Hand-over after the visit to the glazing contractor

They set large insulating panes in shopfronts and under canopies, in buildings where no crane can reach. Today it takes a whole crew to carry a pane. They want a walk-behind vacuum glass lifting robot that one person drives and positions. We expect to sell 200 a year.

**Glass**
- 600 kg held close in and 300 kg at full reach.
- At full reach, the glass stands at least 1.2 m ahead of the front wheels.
- The heaviest panes measure at least 1.7 x 1.2 m, and every gripping point must land on them.
- Panes up to 300 kg are picked up lying flat on 100 mm bearers, and are also set overhead at 3.3 m. Many ceilings are only 2.5 m.
- A held pane must turn between portrait and landscape, and shift sideways by 100 mm for the last fit.

**Site**
- Doors are 900 mm clear, and the robot passes them with a pane aboard.
- The goods lifts limit it to 1,600 kg without glass.
- Floors are hard and level, with short 5 % ramps. It is driven at walking pace, at least 3.5 km/h.
- Sites are dusty and unheated, with some rain.
- It runs on 24 V batteries, like the rest of their fleet. One charge covers ten panes, each with about five minutes of driving and one of lifting.

**Safety**
- EN 13155 applies to the vacuum gear. On building sites it asks for two separate vacuum reserves, each holding the pane with a factor of two.
- If power or a supply line fails, the pane stays where it is and can still be lowered.
- An overload must stop any movement that makes it worse.

---

**Two loads that ask for the same counterweight**

The brief gives two load cases. I place the boom's pivot 1225 mm behind the front axle and 1200 mm up. The glass then stands 2090 mm from the pivot with the boom in, and 2840 mm with it 750 mm out. About the front axle that is 600 x 0.865 = 519 kg m and 300 x 1.615 = 485 kg m, so one counterweight suits both.

A vertical mast would lift higher for its length, but it would still need a telescope to reach forward and another way down to the bearers. A boom that swings from -20 to 60 degrees does all three.

The counterweight must fit between walls 900 mm apart. Eight 40 mm steel plates of about 42 kg hang beside the rear spine, about 1.2 m behind the axle, and give about 400 kg m. Concrete would need over three times the volume. The 70 mm floor slab adds about 250 kg, low down, and takes the tapped holes for what stands on it.

**The boom**

A 120 x 100 x 8 tube slides in a 150 x 130 x 6 tube, both S355. With 300 kg right out, the glass bends the inner tube at the mouth by 300 x 9.81 x 1.695 = 5.0 kN m, and the head and tube add about 2. Over a section modulus near 100 cm3 that is about 70 MPa. The same load gives the outer tube about 70 MPa just ahead of the lift cylinder's saddle plates.

The gap between the tubes is 9 mm. Acetal pads of 7.8 mm on 1 mm shims fill it, and the shims are picked to suit each pair of tubes. Under the mouth, where the force is greatest, a steel roller takes over. A 12 mm diaphragm closes the inner tube's front end and keeps it square when a pane swung aside twists it.

**Lift, telescope and tilt**

Electric screws would each need a motor and a brake. One 2 kW hydraulic pack at 200 bar serves four cylinders, so I choose hydraulics.

- **Lift:** 600 kg asks 12.3 kN m with the boom level, and the booms and head about 3 more. The 63 mm cylinder gives 49.9 kN x 0.429 m = 21.4 kN m at 160 bar. The worst place is -20 degrees, where its arm falls to 376 mm and it needs about 39 kN, or 126 bar.
- **Telescope:** a 40 mm cylinder pushes 20 kN at 160 bar. At 60 degrees, 600 kg pulls along the boom with 5.1 kN.
- **Tilt:** under a 2.5 m ceiling the boom stands only 20 to 30 degrees up, so the head must tilt 60 to 70 degrees above it. Face down on the bearers it tilts 70 below. I give it 180 degrees. A cylinder straight on the head's crank would have no lever at either end of that. Instead, an 80 mm cylinder pulls a 270 mm rocker, and two curved links turn a 100 mm crank. A pane at 435 mm asks 2.6 kN m, against 4.8 at 160 bar over most of the travel. With the boom right up and the head right down, the arm is only 30 mm, and I expect to need the full 160 bar.

**Turning the glass by hand**

A pane gripped near its centre turns easily in its own plane, so rotation needs no motor, and swing needs none while the king pin is upright. On a tilted head the glass, 220 mm ahead of that pin, would swing by its own weight, so the swing plunger must get a lock that frees it only near upright. Whether one person can turn 600 kg by hand is to be tested. The head swings 90 degrees each way on a 30 mm king pin, and the frame turns on two taper roller bearings. Spring plungers lock both at 45 degree steps. A swinging dog allows 183 degrees each way, so the vacuum lines can't wind up.

**Six cups on two circuits**

Six 300 mm cups spread over 1540 x 1070 mm. Each circuit has its own pump, reservoir and check valve, and serves the middle cup of one row and the end cups of the other, so the pane's centre lies among its three. At the -70 kPa alarm, six cups hold 6 x 0.0564 m2 x 70 kPa x 0.5 = 11.8 kN in shear at a friction of 0.5, twice the weight of 600 kg. One circuit holds half of that.

**Wheels and side shift**

Driven front wheels would have the better grip, but the front axle also has to slide sideways. I therefore drive and steer one rear wheel, a bought unit with its own gearbox and brake. A 5 % ramp with 600 kg aboard asks 2000 x 9.81 x (0.05 + 0.02 for rolling) = 1.37 kN, or 213 N m at the 155 mm wheel. The unit gives 140 continuously and 400 at peak.

A side shift at the head would add weight where it costs most counterweight. Instead, the chassis slides 120 mm on two 50 mm hard-chromed bars that carry the front wheels. They see about 75 MPa at the end of the stroke.

**When something fails**

Lift, telescope and tilt each have a holding valve on the barrel, between hose and load. The load changes side on telescope and tilt, so those have two. A screw on each valve lets the load down without power. The lift cylinder stands on a load pin. With two inclinometers it tells the limiter the load, and at 110 % the pump runs only for retracting, or for lowering with the boom in.

**Cut plate and welding for 200 a year**

This volume doesn't carry casting patterns or press tools. Frames are laser-cut or flame-cut plate and sawn tube, welded and powder-coated. Welding pulls bores out of line, so bearing and pin seats are left small and finished afterwards. Pivot pins are 42CrMo4, hardened and ground. Covers and boxes are 2 and 3 mm sheet, folded or rolled. Cylinders, valves, pack, wheels, cups and all electrics but one relay board are bought.

**Hoses and cables**

Four hoses loop behind the boom's pivot. Two feed the telescope, and two feed steel pipes along the boom, from which free loops reach the tilt cylinder. Coiled lines carry vacuum from the boom to the head. Hoses and cables pass the bulkhead through two trimmed openings.

**Assembly and service**

The welded chassis gets its axle, steering, ballast and stabilisers first, then the lift cylinder, batteries and power pack, then booms, head, boxes and covers. The frame's bearing cap is pressed in on the bench, so that its force passes no bearing. Four screws free the hood, and the main pivots have grease nipples.

**Check against the brief**

- **600 kg in, 300 kg out:** met on cylinder force, 160 bar at most under the relief valve's 200, and on static tube stress, about 70 MPa against a yield of 355. Fatigue at the boom's welds is still to be worked out. I expect it to tip at about 500 kg right out, to be tested.
- **Reach 1.2 m:** met, 1.42 m with the boom level.
- **Cups on a 1.7 x 1.2 m pane:** met with six cups, 1540 x 1070 mm. The added ones must land on it too: twelve, four by three, need at least 1200 x 900 mm, and their places on the frame are to be worked out.
- **Flat on 100 mm bearers:** met. The cups come down to 10 mm above the floor with the boom right out, and reach a pane on the bearers only with it partly out, hence 300 kg.
- **Overhead at 3.3 m:** met, 3.75 m, and 2.5 m ceilings ask 61 to 71 degrees of tilt out of 72. A heavy pane held high needs the stabilisers out. From a height and load still to be worked out, switches must keep the boom from rising until both arms are locked out with their castors down, since an arm also locks there castor up.
- **Portrait to landscape:** met, the frame locks at 90 degrees, and with the boom level a 1.7 x 1.2 m pane sweeps 1.04 m round a centre 1.27 m up.
- **Side shift 100 mm:** missed in part. The stroke is 120 mm, but if the rear wheel grips, it also turns the machine by up to 4.9 degrees, to be tested. The front wheels roll freely, so it will: they must get brakes that hold during the shift, while the rear wheel, steered across, rolls free. For that its steering must reach 90 degrees instead of 80, and its own brake must open while the pump shifts the chassis.
- **900 mm door:** met, 810 mm over the tyres with the axle centred and the pane swung alongside, or 830 mm if the stowed castors swing outward.
- **1,600 kg:** met at 1,400 kg as drawn, to be confirmed on the scales. The added ballast, cups and brakes must share the 200 kg left, which is to be worked out.
- **3.5 km/h:** met, 4.1 km/h.
- **5 % ramp:** met on torque for short ramps, missed on grip in the wet. The rear wheel is lightly loaded with 600 kg aboard, so its grip is to be tested. About 310 kg rest on it with the boom in, which asks a friction of 0.45, and more when it backs up the ramp, too much in the wet. More ballast must go to the tail, to be worked out within the 1,600 kg and without the empty machine tipping sideways over its one rear wheel. All 200 kg left, 1.5 m behind the front axle on a 1.4 m wheelbase, would put 214 kg more on the wheel and still ask 2200 x 0.07 / 524 = 0.29, so the wheel has a grooved polyurethane tyre made for wet floors.
- **Ten panes a charge:** 10 x (65 A x 5 min + 110 A x 1 min) = 73 Ah from 120 Ah batteries. To be tested, since they give less at high current.
- **EN 13155:** missed above 300 kg, and to be tested up to 300 kg, since wet glass grips less. One circuit holds an upright 600 kg pane only 1.0 times, enough to set it down. Each circuit must get at least six such cups instead of three, which makes the head heavier. Six hold 600 kg just 2.0 times at a friction of 0.5, so the test on wet glass must settle the number.
- **Holding and lowering after a failure:** met for lift, telescope and tilt by their valves, set to 210 bar where the load asks 160 at most. Missed above 300 kg if a vacuum line tears, since the other circuit then holds the pane without the factor of two. The side shift has no holding valve, so a burst hose lets it drift. It must get one for each direction. How long the cups hold without power is to be tested.
- **Overload:** missed in part. Lowering from above level takes the load further out, yet stays possible with the boom in, and driving isn't stopped. The limiter must cut both; how a pane caught high then comes down has to be worked out. With the boom level and the pane swung aside it opens only at 745 kg, or 360 right out, so it must also get a sensor for the swing. The limiter's settings are to be tested with weights.
- **Dust and rain:** missed at the valve box, to be tested elsewhere. Wheel, steering and frame bearings are sealed and most steel is coated or plated. The frame's first bearing lies 11 mm inside its hub, since 4 mm would leave no room for the 7 mm seal toward the yoke. The valve box has open slots for its levers, which let rain in. The levers must get rubber boots. A boot that grips its lever 55 mm above the pivot has to follow it by almost 10 mm each way, so its folds are to be worked out. Cold isn't covered yet: oil, batteries and cups are to be tested at the lowest temperature on site, which the contractor must name.

One more weak spot is the raised tails of the nose plates. They are slender and take up to 40 kN each in compression at relief pressure, so I want them tested at 200 bar. The bowed links give under load, most of all with the boom right up and the head right down, which is to be tested with 600 kg.

**The release has to wait**

The changes called for above aren't yet in the model that follows. All of them hold up its release.

design.py (build123d, millimetres) builds the pieces and their assembly, and ends with product, the parts list, where each made piece names the folder of its shop programs. Its other words: bodies: what moves as one, the first standing still; joins: how the copies of a body hold; joints: a tree, each at 0 in the pose drawn; stops: copies that meet at the end of a range; loops: pins that close a linkage; couples: gears, screws, belts and cables; followers: pushed along until they touch; rolls: how it runs on the floor; cables: drawn only; order: each copy with the way it comes from, and how far; show: about six seconds of the product at work; along: threaded on before the wire is fixed; pushed: stays until it is moved on; bends: pressed aside as the other moves; carries: the load of its use; yearly: how many are made in a year; spec: the ratings, loads, sizes and flows of such a product; drives: what moves each axis; tools: tool points with their payload. Part 1 of 6:

FILE: design.py
"""Walk-behind vacuum glazing robot: 600 kg retracted, 300 kg extended, 24 V, hydraulic boom.

x runs to the rear from the front axle. Boom pieces are sized along (u) and across (w) the boom from its pivot.
"""

import math
from collections import namedtuple

from build123d import *


LIFT, LIFT_RANGE = 4, (-20, 60)  # boom above level
REACH, REACH_STROKE = 670, 750  # inner boom out
TILT, TILT_RANGE = -1, (-108, 72)  # head above the boom's line; at the stroke's end the frame turns past the telescope cylinder with 20 to spare
SWING, SWING_END = 90, 90.5  # the stops lie just beyond the last index holes
SHIFT_STROKE = 120
STEER_END, TILLER_FOLD, ARM_SWING, LEVER_THROW = 80, 50, 90, 10

# ---- Fits and standard sizes
RUN = 0.05  # a running fit: off the shaft
TIGHT = 0.08  # a pressed bronze bush: on its outside
CUP_GRIP = 0.035  # a pressed bearing cup: off its seat, N7
CLOSE_IN = 0.06  # what the bore of a bush loses when it is pressed in
DOWEL_M6, DOWEL_GRIP = 0.01, 0.03  # an m6 dowel is so much over its size, and its seat is reamed so much under
WELD_GAP = 0.4  # a boss in its plate
FLOAT = 0.5  # at each side of what turns between welded plates
PITCH = {3: 0.5, 4: 0.7, 5: 0.8, 6: 1, 8: 1.25, 10: 1.5, 12: 1.75}
CLEAR = {3: 3.2, 4: 4.5, 5: 5.5, 6: 6.6, 8: 9, 10: 11, 12: 13.5}
BOOM_PIN, PIN, LINK_PIN = 40, 30, 25
CAP_D, CAP_T, CAP_TAP = 52, 8, 22
PIN_PROUD = 0.5  # a pivot pin stands so far out of each plate: its caps seat on the pin, and squeeze nothing that turns
KEY_D, KEY_L, KEY_OUT, KEY_IN = 6, 10, 4, 7  # a spring pin, so far out of the pivot pin and from its end, keeps it from turning
KEYWAY_PLAY = 0.5
CLIP_T, CLIP_GROOVE, CLIP_SLOT, CLIP_END = 1.2, 23.9, 1.3, 4  # DIN 471, 25 mm
BEARING_D, BEARING_OD, BEARING_T, BEARING_CUP = 40, 68, 19, 14.5  # taper roller bearing 32008
BEARING_LAND, COLLAR_D, SEAL_T, NUT_T, NUT_PITCH = 61, 52, 7, 9, 1.5  # lock nut KM8
TAB_T, TAB_WAY, NUT_WELL, NUT_THREAD = 1.25, (6, 3.5, 15), 72, 13  # tab washer MB8; its keyway: width, depth, run; the bore takes the nut's socket
SWITCH_D, SWITCH_PITCH, SWITCH_L, SWITCH_GAP = 8, 1, 30, 1.5  # inductive switch M8 x 1
PORT, PORT_PITCH, PORT_DEPTH = 14, 1.5, 12  # oil ports M14 x 1.5
AIR_PORT, AIR_PITCH = 9.7, 0.907  # vacuum ports G1/8
PANEL_HOLE = 22.3  # IEC 60947-5-1
CLINCH_HOLE = 8.7  # self-clinching nut M6
SHOULDER_D, SHOULDER_L, SHOULDER_THREAD, SHOULDER_HOLE = 12, 60, 16, 12.5  # ISO 7379 12 x 60, M10
LINING, LINING_LIP = 2, 4  # a grommet's wall, and its lip over the plate

# ---- Chassis
SLAB_Z, SLAB_T = 132, 70
FLOOR = SLAB_Z + SLAB_T
TUB_X, TUB_Y, SLAB_CORNER, SLAB_END, SLAB_TAIL = 205, 284, 960, 1050, 135
SIDE_T, SIDE_Z, WALL_T, BULKHEAD_T = 6, 146, 8, 10
SIDE_Y = TUB_Y + SIDE_T
PIVOT = (1225, 1200)
LEAN, COLUMN_R = 12.5, 98
SPINE_Y, SPINE_T, CLOSER_T = 59, 12, 10
SPINE_IN = SPINE_Y - SPINE_T
DECK, BELLY, TAIL_X, BELLY_SET = 527, 335, 1500, 3
COLUMN_OPEN = 60  # the column's closing plates end so far under the pivot
BULKHEAD_H, BULKHEAD_SHOULDER = 531, 484
DUCT_Y, DUCT_S, DUCT_SIZE = 150, 425, (134, 74, 22)  # hose and cable ways in the bulkhead: width, height, corner
WALL_WAY, WALL_WAY_Z = 74, 407  # and in the front wall
BOSS_D, BOSS_Y, BOOM_BUSH = 76, 61, (50, 40, 62, 3.5)  # a bush: outside, length, flange, flange thickness
BALLAST_T, BALLAST_N, BALLAST_PINS = 40, 4, [(1162, 435), (1462, 435)]
BALLAST_Y = SPINE_Y + BALLAST_N * BALLAST_T
ARCH = [(SLAB_END + 4, FLOOR), (1062, 180, 10), (1108, 182, 25), (1140, 225, 30), (1155, 288, 50), (1235, BELLY, 100), (TAIL_X, BELLY)]

# ---- Hood and nose cover
SKIN = 2
HOOD_AT, HOOD_R, HOOD_BAND, HOOD_BEVEL = (1000, -805), 1480, 30, 50
HOOD_FROM, HOOD_SPAN, HOOD_SCREWS = 89.7, 32.6, (91.5, 121)  # degrees about HOOD_AT
HOOD_SLOT, HOOD_SLOT_SPAN = 96, 12
COVER_Y, COVER_Z, COVER_HEM = 228, 452, 258
COVER_KNEE, COVER_NOSE, COVER_SKIRT, COVER_LIP = 105, 318, 215, 28
COVER_SCREW_Y, COVER_SCREW_Z, SKIRT_SCREW_Z = 150, 468, 235

# ---- Front axle and side shift
WHEEL_R, TYRE_W, RIM_R, WHEEL_Y = 195, 106, 105, 352
HORN_X, HORN_Y, HORN_T, HORN_TOP = -120, 120, 40, 282
BAR_D, BAR_PLAY, BAR_X, BAR_SPIGOT, GUIDE_BUSH = 50, 0.1, 70, 40, (60, 35, 75, 5)
END_Y, END_T, END_H, END_FROM, END_TO = 250, 30, 110, -112, 190
STUB_SPIGOT, STUB_COLLAR = 50, 13
HUB_D, HUB_IN, HUB_OUT, HUB_FLANGE, HUB_FLANGE_T, HUB_PCD, WHEEL_BOLTS, RIM_T = 84, 66, 32, 150, 12, 120, 5, 8
SHIFT_X, SHIFT_BLOCK, SHIFT_BOLTS = 155, (70, 90, 26), (46, 66)

# ---- Steering
STEER_X, HEAD_TUBE_D, HEAD_TOP, UPPER_SEAT = 1400, 90, 530, 486
DRIVE_R, DRIVE_W, DRIVE_RIM, MOTOR_D, DRIVE_PCD, DRIVE_BOLTS = 155, 100, 112, 112, 136, 6
FORK_Z, FORK_T, FORK_HALF, LEG_Y, LEG_T, LEG_DUCT = 314, 16, 80, 60, 20, (258, 40)
CABLE_WAY, CABLE_WAY_X = 48, (1318, 1215)  # through the deck, and through the belly
PEG_D, PEG_R = 20, 130  # steering stop
MOTOR_CABLE_D, CLIP_BAND, CLIP_REACH, CABLE_CLIP_Y = 18, 2.3, 17, -30  # a P-clip holds the motor cable on the fork
STEM_D, STEM_TIP, BLOCK_Z, BLOCK_T, BLOCK_Y, BLOCK_BACK = 32, 28, 620, 25, 24, 62
TILLER_HINGE, TILLER_TOP, TILLER_RISE = (1435, 698), 1305, 52
TILLER_X, TILLER_LEAN = 1527, 5
TILLER_SWITCH = (30, -12)  # radius and angle from the hinge; the tube covers it once it is folded 18 degrees
TILLER_W, TILLER_WALL, TILLER_TAIL, TILLER_BEND = 45, 3, 25, 135
EAR_T, STOP_D, STOP_ALONG, GRIP_Z, GRIP_SCREW = 8, 10, 36, 1260, 18
STOP_SEAT = STOP_D - DOWEL_GRIP
TILLER_BORE, TILLER_SLEEVE, DISC_H = 12.2, 18, 3.5

# ---- Stabilisers
ARM_HINGE, ARM_W, ARM_WALL, ARM_TAIL, ARM_L = (345, 335), 60, 4, 28, 566
ARM_Z = SLAB_Z + SLAB_T / 2
ARM_PIN, ARM_LOCK, ARM_LOCK_R, ARM_SLEEVE, ARM_LUG_T = 20, 12, 50, 32, 12
DROP_PIN_L, KEEPERS = 110, {ARM_PIN: (4, 78), ARM_LOCK: (2.5, 45)}  # R-clips DIN 11024: wire, length
CASTOR_AT, CASTOR_PLATE, CASTOR_HOLES, CASTOR_PAD_T = 518, (100, 85), (80, 60), 10
CASTOR_D, CASTOR_W, CASTOR_H, CASTOR_TRAIL = 100, 40, 120, 30  # turned down, it runs 7 clear of a level floor, and bears once the machine leans

# ---- Lift
LIFT_FOOT, LIFT_EYE = (770, 262), (-428, -30)
LUG_Y, LUG_T, LUG_HALF = 42, 20, 55
LOAD_PIN_GLAND = 40  # the lift cylinder stands on a load pin; its cable leaves so far from its axis
LEVEL_U, LEVEL_X, LEVEL_SCREWS, LEVEL_GLAND = 55, 110, 76, (-15, 0, 16)  # inclinometers under the boom's tail and under the swing lug

# ---- Outer boom
BOOM_W = 180  # the tubes' middle above the pivot
OUTER_H, OUTER_Y, OUTER_WALL, OUTER_FROM, OUTER_TO = 150, 65, 6, -1120, 116
OUTER_TOP, OUTER_BOTTOM = BOOM_W + OUTER_H / 2, BOOM_W - OUTER_H / 2
CHEEK_T, CHEEK_R, CHEEK_TOP, CHEEK_FROM, CHEEK_TO = 16, 119, 212, -165, 128
CHEEK_Y = OUTER_Y + CHEEK_T
SADDLE_FROM, SADDLE_TO, SADDLE_SLOT, LIFTING_EYE, LIFTING_BAR = -562, -368, (-465, 170, 110, 40), (-440, 298), 25
MOUTH_FROM, MOUTH_TO, BRIDGE_L, BRIDGE_T = -1170, -1095, 60, 10
TAIL_L, TAIL_T = 35, 3
ROLLER_D, ROLLER_U = 50, -1145
PAD_D, PAD_T, MOUTH_PAD_U, TAIL_PAD_U = 60, 7.8, -1050, (45, 115)
SHIM_T = 1  # under each pad; 0.5 to 2 is picked to suit the pair of tubes
PAD_SINK, INSERT = 2, (6, 6)  # a screw head or a brass insert stays under the running face
PIPE_D, PIPE_PITCH, PIPE_FROM, PIPE_TO, CLAMP_U, CLAMP_T = 10, 46, -1178, -38, (-1132, -85), 12
CLAMP_SIZE, CLAMP_SPACER = (50, 84), 6  # the spacer gives a spanner room behind the unions' nuts
PIPE_WALL, PIPE_W, PIPE_Y = 1.5, BOOM_W + 3, CHEEK_Y + CLAMP_SPACER + CLAMP_T
AIR_D, AIR_LANES, AIR_Y = 8, 24, CHEEK_Y + CLAMP_T  # the two vacuum lines along the far side
REACH_FOOT = (-135, 42)
HOME_U = 102  # a switch under the tail feels the inner boom when it is right in

# ---- Inner boom, from the tilt pin
NOSE = (-1655 - REACH, 72)
INNER_H, INNER_Y, INNER_WALL, INNER_FROM, INNER_L = 120, 50, 8, 358, 1407
NOSE_T, NOSE_R, NOSE_BACK, NOSE_HOLE = 12, 45, 410, (100, 16, 36)
NOSE_Y = INNER_Y + NOSE_T
DIAPHRAGM_IN, DIAPHRAGM_PLAY = 8, 1  # it stands on the tube's floor, set back for its weld, with play for the bore as rolled
ROCKER_PIN, REACH_EYE, TILT_FOOT, BRACKET_H, BRACKET_END = (216, 24), (450, REACH_FOOT[1] - NOSE[1]), (855, 259), 58, 920
ROCKER_L, LINK_L, CRANK_R, CRANK_ANGLE = 270, 350, 100, 123
LINK_T, LINK_W, LINK_SWELL, LINK_BOW, LINK_Y, LINK_BUSH = 20, 48, 5, 72, 10.5, (28, 20)
EYE_BUSH = (34, 30)  # two in each cross tube that swings under load
CARRIER_Y, CARRIER_T = 31, 12
NOSE_BOSS_D, NOSE_BOSS_Y, NOSE_BUSH = 50, 46, (36, 30, 46, 3.5)

# ---- Head: the king pin stands ahead of the tilt pin; the frame's sizes run from the king pin toward the glass
KING, CARRIER_FACE, CARRIER_LIP, LUG_BACK, LUG_R = 215, 89, 160, 45, 50
INDEX_R, INDEX_T, INDEX_GUSSET = 80, 25, 135
YOKE_Z, YOKE_T, YOKE_R, YOKE_L, SWING_BUSH = 28, 16, 85, 90, (34, 14, 42, 2)
KING_WASHER, KING_FLOAT = (32, 54, 1.5), 2  # the king pin hangs on a thrust washer, and its lower cap stays clear
LUG_TOPS = [YOKE_Z - SWING_BUSH[3], -YOKE_Z - YOKE_T - SWING_BUSH[3]]
SWING_LOCK_R, SWING_STOP_R, SWING_STOP_D, SWING_STEP, PLUNGER_PIN, PLUNGER_D = 62, 36, 16, 45, 16, 24
PLUNGER_PITCH, INDEX_HOLE, STOP_TRACK, SWING_STOP_SEAT = 2, PLUNGER_PIN + 0.5, SWING_STOP_D + 2, SWING_STOP_D - DOWEL_GRIP
FLANGE_D, FLANGE_T, TURN_LOCK_R, TURN_HOLES = 230, 16, 88, 8
TURN_STOP_D, TURN_STOP_R = 16, 132  # a peg on the frame pushes a swinging dog against a pin: one full turn and no more
DOG_R, DOG_L, DOG_W, DOG_T, DOG_SHOULDER, DOG_SWING, DOG_STOP_ALONG = 75, 62, 16, 10, 12, 24, 30
PLATE_Z, PLATE_T, PLATE_SIZE = 108, 12, (368, 352)
SPINDLE_SEATS, FRAME_HUB_L, FRAME_HUB_T, FRAME_BOLTS = (119, 156), 78, 13, 6
TUBE, TUBE_WALL, SLEEVE, SLEEVE_L = 50, 4, 60, 70
TUBE_Z = PLATE_Z + PLATE_T + TUBE / 2
RAIL_Y, RUNG_X, CUP_X, CUP_Y, BAR_END, CUP_STEP = 157, (165, 460), 620, 385, 440, 85
CUP_D, CUP_BACK_D, CUP_BACK, CUP_FACE, CUP_CHEEK, CUP_PORT = 300, 170, 31, 75, 4.5, 62
CUP_RIB_Y, CUP_RIB_T, CUP_ELBOW_RISE = 22, 5, 20  # a long elbow takes the tube over the ribs
MANIFOLD_SCREWS, MANIFOLD_PITCH = 70, 17
PANE = (2340, 1100, 10)

# ---- Boxes on the column
BOX_X, BOX_Z, BOX_L, BOX_H, BOX_D, BOX_T, BOX_LIP = 1015, 733, 273, 278, 164, 3, 24
BOX_Y = SPINE_Y + BOX_D
BOX_SCREWS = [(1075, 775), (1185, 775), (1125, 985), (1245, 985)]
COVER_SCREWS = (BOX_L - 26, 120)
LEVER_X, LEVER_Y, LEVER_Z, LEVER_PITCH = 1146, 150, 985, 36
VALVE_Z, VALVE_SIZE, VALVE_SCREWS = 915, (140, 107, 90), 80
OUTLET_Y, OUTLET_PITCH, OUTLET_Z, PORT_BLOCK_T = 142, 34, (850, 785), 24
PORT_FACE, PORT_FLANGE, PORT_SCREWS = (126, 89, 6), (130, 134), (68, 112)  # the port block's face stands through a window in the rear wall
GAUGES = [(1045, 110), (1045, 175)]  # in the valve box's lid: x, and distance from the middle plane
STOP_AT, ISOLATOR_AT = (192, 930), (150, 830)  # in the front walls of the valve box and the control box: distance from the middle plane, z
BOX_DUCT, BOX_DUCT_X = (134, 104, 17), -20
BOARD_AT, BOARD_SIZE, BOARD_HOLES, BOARD_T, STANDOFF = (1158, 839), (190, 110), (180, 100), 1.6, 10
BOARD_POSTS = [(k * BOARD_HOLES[0] / 6, s * BOARD_HOLES[1] / 2) for k in (-3, -1, 1, 3) for s in (-1, 1)]  # one near every plug
BOARD_HALVES = (58, -58)  # one for each vacuum circuit
BOARD_SOCKETS = {**{f"{name} {k}": (half + x, y) for k, half in enumerate(BOARD_HALVES, 1)
                    for name, x, y in (("supply", -14, 46), ("vacuum", 8, 46), ("pump", -14, -46), ("valve", 2, -46), ("release", 16, -46))},
                 "alarm 1": (16, 46), "volts 1": (0, 46), "key 1": (-16, 46), "grip 1": (0, -46)}
LIMITER_AT, LIMITER_HOLES, RELAY_AT, RELAY_SCREWS, UNIT_FOOT = (1185, 972), (80, 50), (1068, 965), 68, 2  # in the control box, on standoffs
LIMITER_SOCKETS = {"home": (-20, -13), "supply": (-20, 13), "coil": (0, -13), "pin": (0, 13), "head": (20, -13), "boom": (20, 13)}
LIMITER_H, RELAY_H, RELAY_TERMINAL = 36, 14, 21  # to the limiter's sockets and the relay's terminals
PANEL = {"stop": (-70, 95), "key": (-70, 35), "volts": (-70, -25), "grip": (10, -85), "vacuum": [(5, 20), (70, 20)], "alarm": (5, 90),
         "release": [(-92, -115), (92, 115)]}  # the release buttons are 265 apart, edge to edge (ISO 13851)

# ---- Under the hood
BATTERY_X, BATTERY_Y, BATTERY = 686, 193, (410, 176, 225)
SHELF_X, SHELF_L, SHELF_T, SHELF_GAP, SHELF_FOOT, SHELF_LIP = 740, 280, 3, 9, 30, 40
SHELF_Z = FLOOR + BATTERY[2] + SHELF_GAP + SHELF_T
SHELF_Y = BATTERY_Y - BATTERY[1] / 2 - 1 - SHELF_T / 2
SHELF_SIDE_SCREWS, SHELF_SIDE_Z, SHELF_FOOT_SCREWS, SHELF_FOOT_Y = (711, 790), 460, (700, 850), 83
STRIP, STRIP_X = (24, 170, 10), (665, 830)
TANK_X, TANK_D, TANK_WALL, TANK_H, TANK_FOOT, TANK_FOOT_T, TANK_SCREW = (495, 625), 114, 3, 290, (126, 138), 6, (50, 56)
TANK_LID_T = 10
PACK_X, PACK_Y, PACK_Z, PACK_SCREWS = 325, 10, 95, 156
FOOT_T = 4  # the feet of the bought units
PUMPS, VACUUM_VALVES = [(690, -148), (690, -232)], [(835, -148), (835, -232)]
CONTROLLER, CONTACTORS, MAIN_FUSE = (689, 168), [(828, 143), (828, 228)], (690, 249)
PUMP_SCREWS, VACUUM_VALVE_SCREWS, CONTROLLER_SCREWS, CONTACTOR_SCREWS, MAIN_FUSE_SCREWS = 150, 70, 160, 84, 130
CHARGER_Z, CHARGER_SCREWS = 365, 200
MAINS_Y, INLET_Z, EARTH_Z = 257, 395, 340  # on the front wall, beside the nose cover

# ---- Cylinders: bore, rod, tube, stroke, pin to pin closed, barrel's length, eye, base eye's width, rod eye's width, their bores, base
Ram = namedtuple("Ram", "bore rod tube stroke closed long eye foot_w eye_w foot_bore eye_bore base")
VALVE_WALL, CAVITY, CAVITY_MOUTH, CAVITY_PILOT, CAVITY_NOSE = 13, (16, 1.5, 9), 24, 12, 22  # three-port cavity M16 x 1.5, from the hose port
PISTON, PISTON_NOSE, ROD_THREAD, ROD_THREAD_L = 40, 6, 24, 20
SHIFT_GLAND, SHIFT_TUBE = 14, 50
SHIFT_DEEP = SHIFT_GLAND + SHIFT_STROKE + PISTON

X, Y, Z = Vector(1, 0, 0), Vector(0, 1, 0), Vector(0, 0, 1)
BASE = (Align.CENTER, Align.CENTER, Align.MIN)
TOP = (Align.CENTER, Align.CENTER, Align.MAX)
FLIP = Rot(180, 0, 0)
Eye = namedtuple("Eye", "x y r")


# ======================================================================== Geometry

def polar(r, degrees, centre=(0, 0)):
    return centre[0] + r * math.cos(math.radians(degrees)), centre[1] + r * math.sin(math.radians(degrees))


def bearing_of(a, b):
    return math.degrees(math.atan2(b[1] - a[1], b[0] - a[0]))


def raised(point, degrees, centre=(0, 0)):
    """Where a point of a link lies when the link is raised about its pin, which lies at centre."""
    return polar(math.hypot(*point), bearing_of((0, 0), point) - degrees, centre)


def knee(tilt):
    """The crank pin and the rocker's knee, from the tilt pin."""
    crank = polar(CRANK_R, CRANK_ANGLE - tilt)
    span = math.dist(crank, ROCKER_PIN)
    rise = math.degrees(math.acos((LINK_L**2 + span**2 - ROCKER_L**2) / (2 * LINK_L * span)))
    return crank, polar(LINK_L, bearing_of(crank, ROCKER_PIN) + rise, crank)


def column_x(z, face):
    """The column's front (-1) or rear (1) face at a height."""
    return PIVOT[0] + face * COLUMN_R / math.cos(math.radians(LEAN)) - (PIVOT[1] - z) * math.tan(math.radians(LEAN))


def column_drop(z, face):
    """How far down the column that face reaches a height."""
    return (PIVOT[1] - z - face * COLUMN_R * math.sin(math.radians(LEAN))) / math.cos(math.radians(LEAN))


def hood_z(x, r):
    return HOOD_AT[1] + math.sqrt(r**2 - (x - HOOD_AT[0]) ** 2)


def spot(x, y, z, way=Z, across=None):
    """A place whose z points the given way."""
    way = Vector(way)
    return Location(Plane((x, y, z), x_dir=across or (Y if abs(way.X) > 0.9 else X), z_dir=way))


def where_to(place, x=0, y=0, z=0):
    return (place * Pos(x, y, z)).position


def way_of(place, way):
    return where_to(place, *way) - place.position


def side(y):
    """A plate on edge: its outline in x and z, its thickness from y toward the viewer."""
    return Pos(0, y, 0) * Rot(90, 0, 0)


def both(inner, t):
    return [side(-inner), side(inner + t)]


def ends(point, half, way=1):
    """Both ends of a cross pin, facing outward (1) or inward (-1)."""
    return [spot(point[0], s * half, point[1], Y * s * way) for s in (-1, 1)]


def across(point):
    """The middle of a cross pin."""
    return spot(point[0], 0, point[1], Y)


def aimed(a, b):
    """At a, with x toward b."""
    return Pos(a[0], 0, a[1]) * Rot(0, -bearing_of(a, b), 0)


def pair(pitch):
    return [(-pitch / 2, 0), (pitch / 2, 0)]


def grid(a, b):
    return [(i * a / 2, k * b / 2) for i in (-1, 1) for k in (-1, 1)]


def ring(pcd, count, start=0):
    return [polar(pcd / 2, start + 360 * k / count) for k in range(count)]


def row(pitch, count=4):
    return [(k - (count - 1) / 2) * pitch for k in range(count)]


def moved(points, by):
    return [(x + by[0], y + by[1]) for x, y in points]


def outline(*corners):
    """A face from its corners, anticlockwise: (x, y), (x, y, corner radius), or an Eye that the outline wraps round."""
    runs = []
    for a, b in zip(corners, corners[1:] + corners[:1]):
        ra, rb = (c.r if isinstance(c, Eye) else 0 for c in (a, b))
        normal = bearing_of(a, b) - math.degrees(math.acos((ra - rb) / math.dist(a[:2], b[:2])))
        runs.append([Vector(*polar(ra, normal, a)), Vector(*polar(rb, normal, b))])
    ways = [(b - a).normalized() for a, b in runs]
    arcs = []
    for k, corner in enumerate(corners):
        if len(corner) == 3 and corner[2]:
            if not isinstance(corner, Eye):
                cut = corner[2] * math.tan(math.radians(ways[k - 1].get_angle(ways[k])) / 2)
                runs[k - 1][1] -= ways[k - 1] * cut
                runs[k][0] += ways[k] * cut
            arcs.append(k)
    edges = [Edge.make_line(a, b) for a, b in runs] + [Edge.make_tangent_arc(runs[k - 1][1], ways[k - 1], runs[k][0]) for k in arcs]
    return Face(Wire.combine(edges)[0])


def folded(line, t):
    """The section of a sheet folded along a mid line; every inside radius is one thickness."""
    points = [Vector(*p) for p in line]
    ways = [(b - a).normalized() for a, b in zip(points, points[1:])]
    left, right = [], []
    for p, a, b in zip(points, ways[:1] + ways, ways + ways[-1:]):
        step, turn = Z.cross(a + b) * (t / 2 / (1 + a.dot(b))), a.cross(b).Z
        radii = (0, 0) if abs(turn) < 1e-6 else (t, 2 * t) if turn > 0 else (2 * t, t)
        left.append(((p + step).X, (p + step).Y, radii[0]))
        right.append(((p - step).X, (p - step).Y, radii[1]))
    return outline(*right, *left[::-1])


def spun(*profile):
    """Revolves a profile of (radius, z) about z."""
    revolve(Plane.XZ * outline(*profile), Axis.Z)


def holes(d, *points):
    with Locations(*points):
        Hole(d / 2)


def pockets(d, depth, *places):
    """Round holes of a given depth, down each place's z."""
    with Locations(*places):
        Cylinder(d / 2, depth, align=TOP, mode=Mode.SUBTRACT)


def tapped(d, depth, *places):
    """Blind threads, with the tap drill's run-on and point."""
    core, floor = (d - PITCH[d]) / 2, depth + 3 * PITCH[d]
    drill = Solid.revolve(Plane.XZ * outline((0, 0), (0, -floor - 0.6 * core), (core, -floor), (core, -depth), (d / 2, -depth), (d / 2, 0)), 360, Axis.Z)
    with Locations(*places):
        add(drill, mode=Mode.SUBTRACT)


def block(size, place=(0, 0, 0), r=0, mode=Mode.ADD):
    """A block that stands on a place, with upright corners of radius r."""
    face = outline(*[(i * size[0] / 2, k * size[1] / 2, r) for i, k in ((-1, -1), (1, -1), (1, 1), (-1, 1))])
    with Locations(place):
        add(Solid.extrude(face, Z * size[2]), mode=mode)


def post(d, h, *places, mode=Mode.ADD):
    with Locations(*places or [(0, 0, 0)]):
        Cylinder(d / 2, h, align=BASE, mode=mode)


def hexagon(af, h, place=(0, 0, 0), mode=Mode.ADD):
    with Locations(place):
        add(Solid.extrude(outline(*ring(af / math.cos(math.pi / 6), 6)), Z * h), mode=mode)


def keyed_holes(d, t, *points):
    """Seats for pivot pins in a plate, each with a keyway toward x."""
    reach = d / 2 + KEY_OUT + KEYWAY_PLAY
    holes(d, *points)
    for x, y in points:
        block((reach, KEY_D + KEYWAY_PLAY, t), (x + reach / 2, y, 0), mode=Mode.SUBTRACT)


def valve_seat(ram, port, aside):
    """A holding valve's axis runs along the barrel, beside a hose port: z points out of its cavity, and x the way the port looks."""
    out = way_of(port, Z)
    up = port.position.dot(out) - VALVE_WALL
    centre = port.position - out * VALVE_WALL + aside * math.sqrt((ram.tube / 2 + VALVE_WALL) ** 2 - up**2)
    return spot(*centre, X * math.copysign(1, ram.long / 2 - centre.X), out)


def box_tube(w, h, wall, length):
    """Cold-formed hollow section along z, from 0; corners of twice the wall."""
    block((w, h, length), r=2 * wall)
    block((w - 2 * wall, h - 2 * wall, length), r=wall, mode=Mode.SUBTRACT)


# ---- Where the links lie
COLUMN = Pos(PIVOT[0], 0, PIVOT[1]) * Rot(0, LEAN, 0)
BOOM = Pos(PIVOT[0], 0, PIVOT[1]) * Rot(0, LIFT, 0)
INNER = BOOM * Pos(NOSE[0], 0, NOSE[1])
CARRIER = INNER * Rot(0, TILT, 0)
YOKE = CARRIER * Pos(-KING, 0, 0) * Rot(0, 0, SWING)
FRAME = YOKE * spot(0, 0, 0, -X, -Y)
CRANK, KNEE = knee(TILT)
LIFT_HEAD = raised(LIFT_EYE, LIFT, PIVOT)

LIFT_RAM = Ram(63, 35, 73, 550, 763, 703, 54, 2 * LUG_Y - 1, 2 * OUTER_Y - 1, EYE_BUSH[0], EYE_BUSH[0], 60)
REACH_RAM = Ram(40, 28, 50, REACH_STROKE, REACH_FOOT[0] - NOSE[0] - REACH_EYE[0] - REACH, 905, 46, 2 * OUTER_Y - 1, 2 * INNER_Y - 1, PIN, PIN, 60)
TILT_RAM = Ram(80, 36, 90, 305, 485, 430, 56, 2 * INNER_Y - 1, 2 * LINK_Y - 1, EYE_BUSH[0], LINK_BUSH[0], 45)  # its stroke ends at -108.3 and 72.2, well before either dead centre
LIFT_OUT = math.dist(LIFT_FOOT, LIFT_HEAD)
TILT_OUT = math.dist(TILT_FOOT, KNEE)
LIFT_AT = aimed(LIFT_FOOT, LIFT_HEAD)
REACH_AT = BOOM * Pos(REACH_FOOT[0], 0, REACH_FOOT[1]) * Rot(0, 180, 0)
TILT_AT = INNER * aimed(TILT_FOOT, KNEE)
SHIFT_AT = spot(SHIFT_X, -HORN_Y - HORN_T, WHEEL_R, -Y)

# Each cylinder's two hose ports, rod side first; x of a port is the way its hose leaves
LIFT_PORTS = [spot(650, 0, 48, Z, -X), spot(75, 0, -48, -Z)]
REACH_PORTS = [spot(845, -37, 0, -Y, -X), spot(75, -37, 0, -Y, Vector(5, 0, -3))]
TILT_PORTS = [spot(360, 0, -58, -Z), spot(70, 0, -58, -Z)]
# The lift carries its load on the base side. The load changes side on the telescope below level, and on the tilt past plumb
LIFT_VALVES = [valve_seat(LIFT_RAM, LIFT_PORTS[1], Y)]
REACH_VALVES = [valve_seat(REACH_RAM, port, -Z) for port in REACH_PORTS]
TILT_VALVES = [valve_seat(TILT_RAM, port, Y) for port in TILT_PORTS]
SHIFT_PORTS = [spot(0, SHIFT_BLOCK[1] / 2, SHIFT_BLOCK[2] / 2, Y, -X), spot(0, SHIFT_TUBE / 2, -SHIFT_DEEP - 15, Y, -X)]

BOX_MIDDLE = (BOX_X + BOX_L / 2, BOX_Z + BOX_H / 2)
BOX_LINE = [(i * (BOX_L / 2 - inset), y) for i, inset, y in (
    (-1, BOX_LIP, BOX_D - BOX_T / 2), (-1, BOX_T / 2, BOX_D - BOX_T / 2), (-1, BOX_T / 2, BOX_T / 2),
    (1, BOX_T / 2, BOX_T / 2), (1, BOX_T / 2, BOX_D - BOX_T / 2), (1, BOX_LIP, BOX_D - BOX_T / 2))]
VALVE_BOX = Pos(BOX_MIDDLE[0], -SPINE_Y, BOX_MIDDLE[1]) * Rot(0, 0, 180)
CONTROL_BOX = Pos(BOX_MIDDLE[0], SPINE_Y, BOX_MIDDLE[1])
VALVE_HOLES = moved(pair(VALVE_SCREWS), (LEVER_X, VALVE_Z))
BOX_COVER_HOLES = [(x, z) for x, _ in pair(COVER_SCREWS[0]) for z in row(COVER_SCREWS[1], 3)]
PANEL_HOLES = [p for v in PANEL.values() for p in (v if isinstance(v, list) else [v])]
PORT_WALL = spot(BOX_X + BOX_L - BOX_T, -OUTLET_Y, sum(OUTLET_Z) / 2, X)
LEVER_STOP, ISOLATOR = spot(BOX_X, -STOP_AT[0], STOP_AT[1], -X), spot(BOX_X, *ISOLATOR_AT, -X)
OUTLETS = [(OUTLET_Y + y, z) for z in (*OUTLET_Z, sum(OUTLET_Z) / 2) for y in row(OUTLET_PITCH)]
SHELF_LINE = [(SHELF_Y - SHELF_FOOT, FLOOR + SHELF_T / 2), (SHELF_Y, FLOOR + SHELF_T / 2), (SHELF_Y, SHELF_Z - SHELF_T / 2),
              (TUB_Y - SHELF_T / 2, SHELF_Z - SHELF_T / 2), (TUB_Y - SHELF_T / 2, SHELF_Z + SHELF_LIP)]
COVER_LINE = [(TUB_X - SKIN / 2, COVER_Z + COVER_LIP), (TUB_X - SKIN / 2, COVER_Z - SKIN / 2), (COVER_KNEE, COVER_Z - SKIN / 2),
              (HORN_X - SKIN / 2, COVER_NOSE), (HORN_X - SKIN / 2, COVER_SKIRT)]
TAIL_LINE = [(OUTER_TO + 1, OUTER_BOTTOM + TAIL_T / 2), (OUTER_TO + TAIL_L, OUTER_BOTTOM + TAIL_T / 2),
             (OUTER_TO + TAIL_L, OUTER_TOP - TAIL_L - 1), (OUTER_TO + 1.2, OUTER_TOP - 2.2)]
VACUUM_FEET = [q for p in PUMPS for q in moved(pair(PUMP_SCREWS), p)] + [q for p in VACUUM_VALVES for q in moved(pair(VACUUM_VALVE_SCREWS), p)]
POWER_FEET = (moved(pair(CONTROLLER_SCREWS), CONTROLLER) + moved(pair(MAIN_FUSE_SCREWS), MAIN_FUSE)
              + [q for p in CONTACTORS for q in moved(pair(CONTACTOR_SCREWS), p)])
TANK_HOLES = [TANK_SCREW, (-TANK_SCREW[0], -TANK_SCREW[1])]
TANK_FEET = [q for x in TANK_X for q in moved(TANK_HOLES, (x, 0))]
SHELF_FEET = [(x, s * SHELF_FOOT_Y) for s in (-1, 1) for x in SHELF_FOOT_SCREWS]
PACK_FEET = moved(pair(PACK_SCREWS), (PACK_X, PACK_Y))
HOOD_HOLES = [polar(HOOD_R - HOOD_BAND / 2, a) for a in HOOD_SCREWS]
TILLER_KNEE = (TILLER_X - TILLER_HINGE[0]) / math.cos(math.radians(TILLER_RISE))
TILLER_STOPS = [raised((STOP_ALONG, s * (TILLER_W + STOP_D) / 2), TILLER_LEAN + fold - TILLER_RISE) for s, fold in ((1, 0), (-1, TILLER_FOLD))]
ARM_LOCKS = [polar(ARM_LOCK_R, a) for a in (0, ARM_SWING)]
ARM_STOP = (-(ARM_W + STOP_D) / 2, 32)
INNER_TO = INNER_FROM + INNER_L
TAIL_PADS = [spot(INNER_TO - TAIL_PAD_U[0], way.Y * INNER_Y, BOOM_W - NOSE[1] + way.Z * INNER_H / 2, way) for way in (Z, -Z, -Y, Y)]
TAIL_PADS += [Pos(TAIL_PAD_U[0] - TAIL_PAD_U[1], 0, 0) * TAIL_PADS[0]]
MOUTH_PADS = [spot(MOUTH_PAD_U, way.Y * OUTER_Y, BOOM_W + way.Z * OUTER_H / 2, way) for way in (Z, -Y, Y)]
OUTER_TUBE = spot(OUTER_FROM, 0, BOOM_W, X)
INNER_TUBE = spot(INNER_FROM, 0, BOOM_W - NOSE[1], X)
ROLLER = (ROLLER_U, BOOM_W - INNER_H / 2 - ROLLER_D / 2)
HOME = spot(HOME_U, 0, OUTER_BOTTOM, -Z)
BOOM_LEVEL, HEAD_LEVEL = spot(LEVEL_U, 0, OUTER_BOTTOM, -Z, -Y), spot(LEVEL_X, 0, 0, -Z)
RELAY_HOLES = [(0, z) for z in row(RELAY_SCREWS, 2)]
KING_TOP = YOKE_Z + YOKE_T
KING_ENDS = (KING_TOP + KING_WASHER[2], LUG_TOPS[1] - LUG_T - KING_FLOAT)
DOG_STOPS = [raised((DOG_STOP_ALONG, s * (DOG_W + STOP_D) / 2), 90 - s * DOG_SWING, (0, -DOG_R)) for s in (-1, 1)]
TURN_END = math.floor(180 + DOG_SWING - math.degrees(math.asin(((DOG_W + TURN_STOP_D) / 2 + DOG_R * math.sin(math.radians(DOG_SWING))) / TURN_STOP_R)))
PIN_SIZES = {"boom": (BOOM_PIN, 2 * (CHEEK_Y + PIN_PROUD)), "long": (PIN, 2 * (CHEEK_Y + PIN_PROUD)), "short": (PIN, 2 * (NOSE_Y + PIN_PROUD)), "king": (PIN, KING_ENDS[0] - KING_ENDS[1])}
CABLE_CLIP = spot(-FORK_HALF, CABLE_CLIP_Y, FORK_T / 2, -X, Z)


# ======================================================================== Chassis weldment

def make_floor_slab():
    """The floor is ballast as well."""
    with BuildPart() as slab:
        extrude(outline((TUB_X, -TUB_Y), (SLAB_CORNER, -TUB_Y, 50), (SLAB_END, -SLAB_TAIL, 20), (SLAB_END, SLAB_TAIL, 20), (SLAB_CORNER, TUB_Y, 50), (TUB_X, TUB_Y)), SLAB_T)
        tapped(8, 18, *[(*p, SLAB_T) for p in TANK_FEET + SHELF_FEET])
        tapped(10, 28, *[(*p, SLAB_T) for p in PACK_FEET])
    return slab.part


def make_side_plate():
    top = HOOD_AT[1] + HOOD_R
    with BuildPart() as plate:
        with BuildSketch():
            add(outline((TUB_X, SIDE_Z), (column_x(SIDE_Z, -1), SIDE_Z), (column_x(top, -1), top), (TUB_X, top)))
            with Locations(HOOD_AT):
                Circle(HOOD_R - 2, mode=Mode.INTERSECT)
        extrude(amount=SIDE_T)
        holes(6, *moved(HOOD_HOLES, HOOD_AT))
        holes(CLEAR[8], *[(x, SHELF_SIDE_Z) for x in SHELF_SIDE_SCREWS])
    return plate.part


def make_front_wall():
    shoulder, top = hood_z(TUB_X, HOOD_R + 2), hood_z(TUB_X, HOOD_R + HOOD_BEVEL - 2)
    crown = SIDE_Y - HOOD_BEVEL - 2
    with BuildPart() as wall:
        extrude(outline((-TUB_Y, FLOOR), (TUB_Y, FLOOR), (TUB_Y, shoulder), (crown, top), (-crown, top), (-TUB_Y, shoulder)), WALL_T)
        holes(6, *moved(pair(2 * COVER_SCREW_Y), (0, COVER_SCREW_Z)), *moved(pair(CHARGER_SCREWS), (0, CHARGER_Z)))
        holes(WALL_WAY, *moved(pair(2 * COVER_SCREW_Y), (0, WALL_WAY_Z)))  # ways for the shift hoses and the charger's leads
        holes(PANEL_HOLE, (MAINS_Y, INLET_Z))  # mains inlet
        holes(6, (MAINS_Y, EARTH_Z))  # earth screw
    return wall.part


def make_bulkhead():
    crown = SIDE_Y - HOOD_BEVEL - 3
    with BuildPart() as wall:
        with BuildSketch():
            add(outline((-TUB_Y, 0), (TUB_Y, 0), (TUB_Y, BULKHEAD_SHOULDER), (crown, BULKHEAD_H), (-crown, BULKHEAD_H), (-TUB_Y, BULKHEAD_SHOULDER)))
            with Locations(*moved(pair(2 * DUCT_Y), (0, DUCT_S))):
                RectangleRounded(*DUCT_SIZE, mode=Mode.SUBTRACT)
        extrude(amount=BULKHEAD_T)
    return wall.part


def make_spine_plate():
    """One side of the column and of the rear deck."""
    with BuildPart() as plate:
        extrude(outline((column_x(FLOOR, -1), FLOOR), *ARCH, (TAIL_X, DECK), (column_x(DECK, 1), DECK), Eye(*PIVOT, COLUMN_R)), SPINE_T)
        holes(BOSS_D + WELD_GAP, PIVOT)
        holes(PIN + 0.5, *BALLAST_PINS)
        holes(8, *BOX_SCREWS, *VALVE_HOLES)
    return plate.part


def closer(length):
    """A closing plate between the spine's sides, along x from 0."""
    block((length, 2 * SPINE_IN, CLOSER_T), (length / 2, 0, 0))


def make_column_front():
    with BuildPart() as plate:
        closer(round(column_drop(FLOOR, -1)) - BULKHEAD_H + 20 - COLUMN_OPEN)
    return plate.part


def make_column_back():
    with BuildPart() as plate:
        closer(math.floor(column_drop(DECK, 1)) - COLUMN_OPEN)
    return plate.part


DECK_X = round(column_x(DECK, 1)) - 20
THROAT_X = SLAB_END - 2 * CLOSER_T


def make_deck_plate():
    with BuildPart() as plate:
        closer(TAIL_X - DECK_X)
        holes(HEAD_TUBE_D - 10 + WELD_GAP, (STEER_X - DECK_X, 0))
        holes(CABLE_WAY, (CABLE_WAY_X[0] - DECK_X, 0))
    return plate.part


def make_belly_plate():
    with BuildPart() as plate:
        closer(TAIL_X - CLOSER_T - THROAT_X)
        holes(HEAD_TUBE_D - 10 + WELD_GAP, (STEER_X - THROAT_X, 0))
        holes(PEG_D + WELD_GAP, (STEER_X - PEG_R - THROAT_X, 0))
        holes(CABLE_WAY, (CABLE_WAY_X[1] - THROAT_X, 0))
    return plate.part


def make_tail_plate():
    with BuildPart() as plate:
        closer(DECK - CLOSER_T - BELLY)
    return plate.part


def make_throat_plate():
    with BuildPart() as plate:
        closer(BELLY + BELLY_SET - FLOOR)
    return plate.part


def plain_boss(d, bore, half):
    c = 1
    spun((bore / 2 + c, -half), (d / 2 - c, -half), (d / 2, c - half), (d / 2, half - c), (d / 2 - c, half), (bore / 2 + c, half), (bore / 2, half - c), (bore / 2, c - half))


def make_column_boss():
    with BuildPart() as boss:
        plain_boss(BOSS_D, BOOM_BUSH[0], BOSS_Y)
        pockets(6, BOSS_D / 2, spot(BOSS_D / 2, 0, 0, X))  # greaseway
    return boss.part


def bearing_bore(low, lower_seat, upper_seat, high):
    """Two seats for 32008 cups, back to back, from the top down; above them, room for the lock nut's socket."""
    r, land, well, floor = (BEARING_OD - CUP_GRIP) / 2, BEARING_LAND / 2, NUT_WELL / 2, upper_seat + BEARING_CUP + 1.5
    return [(well + 1, high), (well, high - 1), (well, floor), (r + 1, floor), (r, floor - 1), (r, upper_seat), (land, upper_seat),
            (land, lower_seat), (r, lower_seat), (r, low + 1), (r + 1, low)]


def make_head_tube():
    """Its shoulders space the deck and belly plates."""
    r, neck, top = HEAD_TUBE_D / 2, HEAD_TUBE_D / 2 - 5, HEAD_TOP - BELLY
    low, high = BELLY_SET + CLOSER_T, DECK - CLOSER_T - BELLY
    with BuildPart() as tube:
        spun((neck, 0), (neck, low), (r, low), (r, high), (neck, high), (neck, top), *bearing_bore(0, SEAL_T + BEARING_T, UPPER_SEAT - BELLY, top))
    return tube.part


def make_steering_stop():
    with BuildPart() as peg:
        post(PEG_D, BELLY + BELLY_SET + CLOSER_T - FORK_Z)
    return peg.part


def make_horn():
    low, high = SLAB_Z + 3 - WHEEL_R, END_H / 2 + 5
    with BuildPart() as horn:
        extrude(outline((HORN_X, low, 15), (TUB_X, low), (TUB_X, HORN_TOP - WHEEL_R), (BAR_X, high, 30), (HORN_X, high, 8)), HORN_T)
        holes(GUIDE_BUSH[0], *pair(2 * BAR_X))
        holes(SHIFT_TUBE + 4, (SHIFT_X, 0))
        holes(10, *moved(grid(*SHIFT_BOLTS), (SHIFT_X, 0)))
        tapped(8, 18, spot(HORN_X, SKIRT_SCREW_Z - WHEEL_R, HORN_T / 2, -X))
    return horn.part


def make_lift_lug():
    with BuildPart() as lug:
        extrude(outline((-LUG_HALF, FLOOR - LIFT_FOOT[1]), (LUG_HALF, FLOOR - LIFT_FOOT[1]), Eye(0, 0, 36)), LUG_T)
        keyed_holes(PIN, LUG_T, (0, 0))
    return lug.part


def stabiliser_lug(root):
    """From the hinge pin; y points outward, and the lug's root lies so far inward."""
    extrude(outline((-48, -root), (95, -root), Eye(*ARM_LOCKS[0], 20), Eye(*ARM_LOCKS[1], 20), Eye(*ARM_STOP, 15)), ARM_LUG_T)
    holes(ARM_PIN + 0.3, (0, 0))
    holes(ARM_LOCK + 0.5, *ARM_LOCKS)
    holes(STOP_SEAT, ARM_STOP)


def make_upper_lug():
    with BuildPart() as lug:
        stabiliser_lug(ARM_HINGE[1] - SIDE_Y)
    return lug.part


def make_lower_lug():
    with BuildPart() as lug:
        stabiliser_lug(ARM_HINGE[1] - TUB_Y + 45)
    return lug.part


def make_battery_stop():
    with BuildPart() as bar:
        block((20, 20, 120))
    return bar.part


def make_ballast_plate():
    with BuildPart() as plate:
        extrude(outline((column_x(FLOOR, -1) + 3, FLOOR + 1), (ARCH[0][0] + 2, FLOOR + 1), *ARCH[1:-1], (TAIL_X, BELLY, 6), (TAIL_X, DECK, 6), (column_x(DECK, -1) + 3, DECK, 35)), BALLAST_T)
        holes(PIN + 1, *BALLAST_PINS)
    return plate.part


# ======================================================================== Covers

def hood_sweep(*section):
    """Sweeps a section of (radius, y) along the hood's arc, about z."""
    add(Solid.revolve(Plane.XZ * outline(*section), HOOD_SPAN, Axis.Z).rotate(Axis.Z, HOOD_FROM))


def make_hood_top():
    r, half = HOOD_R + HOOD_BEVEL, SIDE_Y - HOOD_BEVEL
    with BuildPart() as top:
        hood_sweep((r, -half), (r + SKIN, -half), (r + SKIN, half), (r, half))
        slot = outline((r - 5, -HOOD_SLOT / 2), (r + 5, -HOOD_SLOT / 2), (r + 5, HOOD_SLOT / 2), (r - 5, HOOD_SLOT / 2))
        add(Solid.revolve(Plane.XZ * slot, HOOD_SLOT_SPAN + 1, Axis.Z).rotate(Axis.Z, HOOD_FROM - 1), mode=Mode.SUBTRACT)  # the lift cylinder swings in it
    return top.part


def make_hood_bevel():
    r, out = HOOD_R + HOOD_BEVEL, SKIN * math.sin(math.pi / 4)
    with BuildPart() as bevel:
        hood_sweep((HOOD_R, HOOD_BEVEL), (r, 0), (r + out, out), (HOOD_R + out, HOOD_BEVEL + out))
    return bevel.part


def make_hood_band():
    with BuildPart() as band:
        hood_sweep((HOOD_R - HOOD_BAND, 0), (HOOD_R, 0), (HOOD_R, SKIN), (HOOD_R - HOOD_BAND, SKIN))
        holes(CLEAR[6], *HOOD_HOLES)
    return band.part

def make_nose_cover():
    with BuildPart() as cover:
        extrude(folded(COVER_LINE, SKIN), COVER_Y, both=True)
        pockets(CLEAR[6], SKIN, *[spot(TUB_X, COVER_SCREW_Z, s * COVER_SCREW_Y, X) for s in (-1, 1)])
        pockets(CLEAR[8], SKIN, *[spot(HORN_X, SKIRT_SCREW_Z, s * (HORN_Y + HORN_T / 2), X) for s in (-1, 1)])
    return cover.part


def make_nose_cheek():
    with BuildPart() as cheek:
        extrude(outline((HORN_X - SKIN, COVER_HEM), (TUB_X - 1, COVER_HEM), (TUB_X - 1, COVER_Z), (COVER_KNEE, COVER_Z, 4), (HORN_X - SKIN, COVER_NOSE + 0.5, 4)), SKIN)
    return cheek.part


def box_body(hand):
    """A lipped channel, upright about its middle; hand is 1 where its x points to the rear."""
    extrude(folded(BOX_LINE, BOX_T), BOX_H / 2, both=True)
    pockets(CLINCH_HOLE, BOX_T, *[spot(x, BOX_D, z, Y) for x, z in BOX_COVER_HOLES])
    back_holes(CLEAR[8], hand, BOX_SCREWS + VALVE_HOLES)


def back_holes(d, hand, points):
    pockets(d, BOX_T, *[spot(hand * (x - BOX_MIDDLE[0]), BOX_T, z - BOX_MIDDLE[1], Y) for x, z in points])


def make_valve_box():
    with BuildPart() as box:
        box_body(-1)
        rear = VALVE_BOX.inverse() * PORT_WALL
        block((PORT_FACE[0] + 1, PORT_FACE[1] + 1, BOX_T), rear, PORT_FACE[2], Mode.SUBTRACT)
        pockets(CLEAR[6], BOX_T, *on(rear, grid(*PORT_SCREWS), BOX_T))
        pockets(PANEL_HOLE, BOX_T, VALVE_BOX.inverse() * LEVER_STOP)
    return box.part


def make_control_box():
    with BuildPart() as box:
        box_body(1)
        back_holes(4.2, 1, moved(BOARD_POSTS, BOARD_AT) + moved(grid(*LIMITER_HOLES), LIMITER_AT) + moved(RELAY_HOLES, RELAY_AT))  # clinch standoffs
        pockets(PANEL_HOLE, BOX_T, CONTROL_BOX.inverse() * ISOLATOR)
    return box.part


def box_end():
    block((BOX_L, BOX_D, BOX_T), r=2 * BOX_T)


def make_valve_lid():
    with BuildPart() as lid:
        box_end()
        for x in row(LEVER_PITCH):
            block((24, 32, BOX_T), (LEVER_X + x - BOX_MIDDLE[0], SPINE_Y + BOX_D / 2 - LEVER_Y, 0), 11, Mode.SUBTRACT)
        holes(PANEL_HOLE, *[(x - BOX_MIDDLE[0], SPINE_Y + BOX_D / 2 - y) for x, y in GAUGES])
    return lid.part


def make_control_lid():
    with BuildPart() as lid:
        box_end()
    return lid.part


def make_box_floor():
    with BuildPart() as floor:
        box_end()
        block((*BOX_DUCT[:2], BOX_T), (BOX_DUCT_X, 0, 0), BOX_DUCT[2], Mode.SUBTRACT)
    return floor.part


def box_cover():
    block((BOX_L, BOX_H + 2 * BOX_T, SKIN), r=4)
    holes(CLEAR[6], *BOX_COVER_HOLES)


def make_valve_cover():
    with BuildPart() as cover:
        box_cover()
    return cover.part


def make_control_panel():
    with BuildPart() as cover:
        box_cover()
        holes(PANEL_HOLE, *PANEL_HOLES)
    return cover.part


# ======================================================================== Under the hood

def shelf(hand, feet):
    """Bridges a battery and holds it down; its section lies in x (outward) and y (up); hand is 1 where its z points to the rear."""
    extrude(folded(SHELF_LINE, SHELF_T), SHELF_L / 2, both=True)
    pockets(CLEAR[8], SHELF_T, *[spot(TUB_Y, SHELF_SIDE_Z, hand * (x - SHELF_X), X) for x in SHELF_SIDE_SCREWS])
    pockets(CLEAR[8], SHELF_T, *[spot(SHELF_FOOT_Y, FLOOR + SHELF_T, hand * (x - SHELF_X), Y) for x in SHELF_FOOT_SCREWS])
    pockets(CLINCH_HOLE, SHELF_T, *[spot(abs(y), SHELF_Z, hand * (x - SHELF_X), Y) for x, y in feet])


def make_vacuum_shelf():
    with BuildPart() as part:
        shelf(-1, VACUUM_FEET)
    return part.part


def make_power_shelf():
    with BuildPart() as part:
        shelf(1, POWER_FEET)
    return part.part


def make_battery_strip():
    """Squeezed by a tenth between shelf and battery."""
    with BuildPart() as strip:
        block(STRIP, r=3)
    return strip.part


def make_reservoir_tube():
    with BuildPart() as tube:
        post(TANK_D, TANK_H)
        holes(TANK_D - 2 * TANK_WALL, (0, 0))
    return tube.part


def make_reservoir_foot():
    with BuildPart() as foot:
        block((*TANK_FOOT, TANK_FOOT_T), r=10)
        holes(CLEAR[8], *TANK_HOLES)
    return foot.part


def make_reservoir_lid():
    with BuildPart() as lid:
        post(TANK_D - TANK_WALL, TANK_LID_T)
        holes(AIR_PORT, (0, 0))
    return lid.part


# ======================================================================== Pins, caps and bushes

def capped_pin(d, length):
    """Tapped at both ends for the caps' screws."""
    r, half = (d - RUN) / 2, length / 2
    spun((0, -half), (r - 1, -half), (r, 1 - half), (r, half - 1), (r - 1, half), (0, half))
    tapped(10, CAP_TAP, spot(0, 0, half), spot(0, 0, -half, -Z))


def key_seat(d, length):
    """The floor of the hole for a pivot pin's key."""
    return spot(d / 2 + KEY_OUT - KEY_L, 0, KEY_IN - length / 2, X)


def pivot_pin(d, length):
    r = KEY_D / 2
    capped_pin(d, length)
    with Locations(key_seat(d, length)):
        add(Solid.revolve(Plane.XZ * outline((0, -0.6 * r), (r, 0), (r, KEY_L), (0, KEY_L)), 360, Axis.Z), mode=Mode.SUBTRACT)


def make_boom_pin():
    with BuildPart() as pin:
        pivot_pin(*PIN_SIZES["boom"])
    return pin.part


def make_long_pin():
    with BuildPart() as pin:
        pivot_pin(*PIN_SIZES["long"])
    return pin.part


def make_short_pin():
    with BuildPart() as pin:
        pivot_pin(*PIN_SIZES["short"])
    return pin.part


def make_king_pin():
    with BuildPart() as pin:
        pivot_pin(*PIN_SIZES["king"])
    return pin.part


def make_ballast_pin():
    with BuildPart() as pin:
        capped_pin(PIN + RUN, 2 * BALLAST_Y - 2)  # bar as drawn, in clearance holes
    return pin.part


def clipped_pin(grip):
    """A groove for a circlip on each side of the grip."""
    r, groove, half = (LINK_PIN - RUN) / 2, CLIP_GROOVE / 2, grip + CLIP_END
    end = [(r, grip), (groove, grip), (groove, grip + CLIP_SLOT), (r, grip + CLIP_SLOT), (r, half - 0.8), (r - 0.8, half), (0, half)]
    spun(*[(a, -b) for a, b in end[::-1]], *end)


def make_link_pin():
    with BuildPart() as pin:
        clipped_pin(CARRIER_Y + CARRIER_T + FLOAT)
    return pin.part


def make_roller_pin():
    with BuildPart() as pin:
        clipped_pin(CHEEK_Y + FLOAT)
    return pin.part


def make_pin_cap():
    sink, r = 11.2, CLEAR[10] / 2  # ISO 10642 M10
    with BuildPart() as cap:
        spun((r, 0), (CAP_D / 2, 0), (CAP_D / 2, CAP_T - 1.5), (CAP_D / 2 - 1.5, CAP_T), (sink, CAP_T), (r, CAP_T - sink + r))
    return cap.part
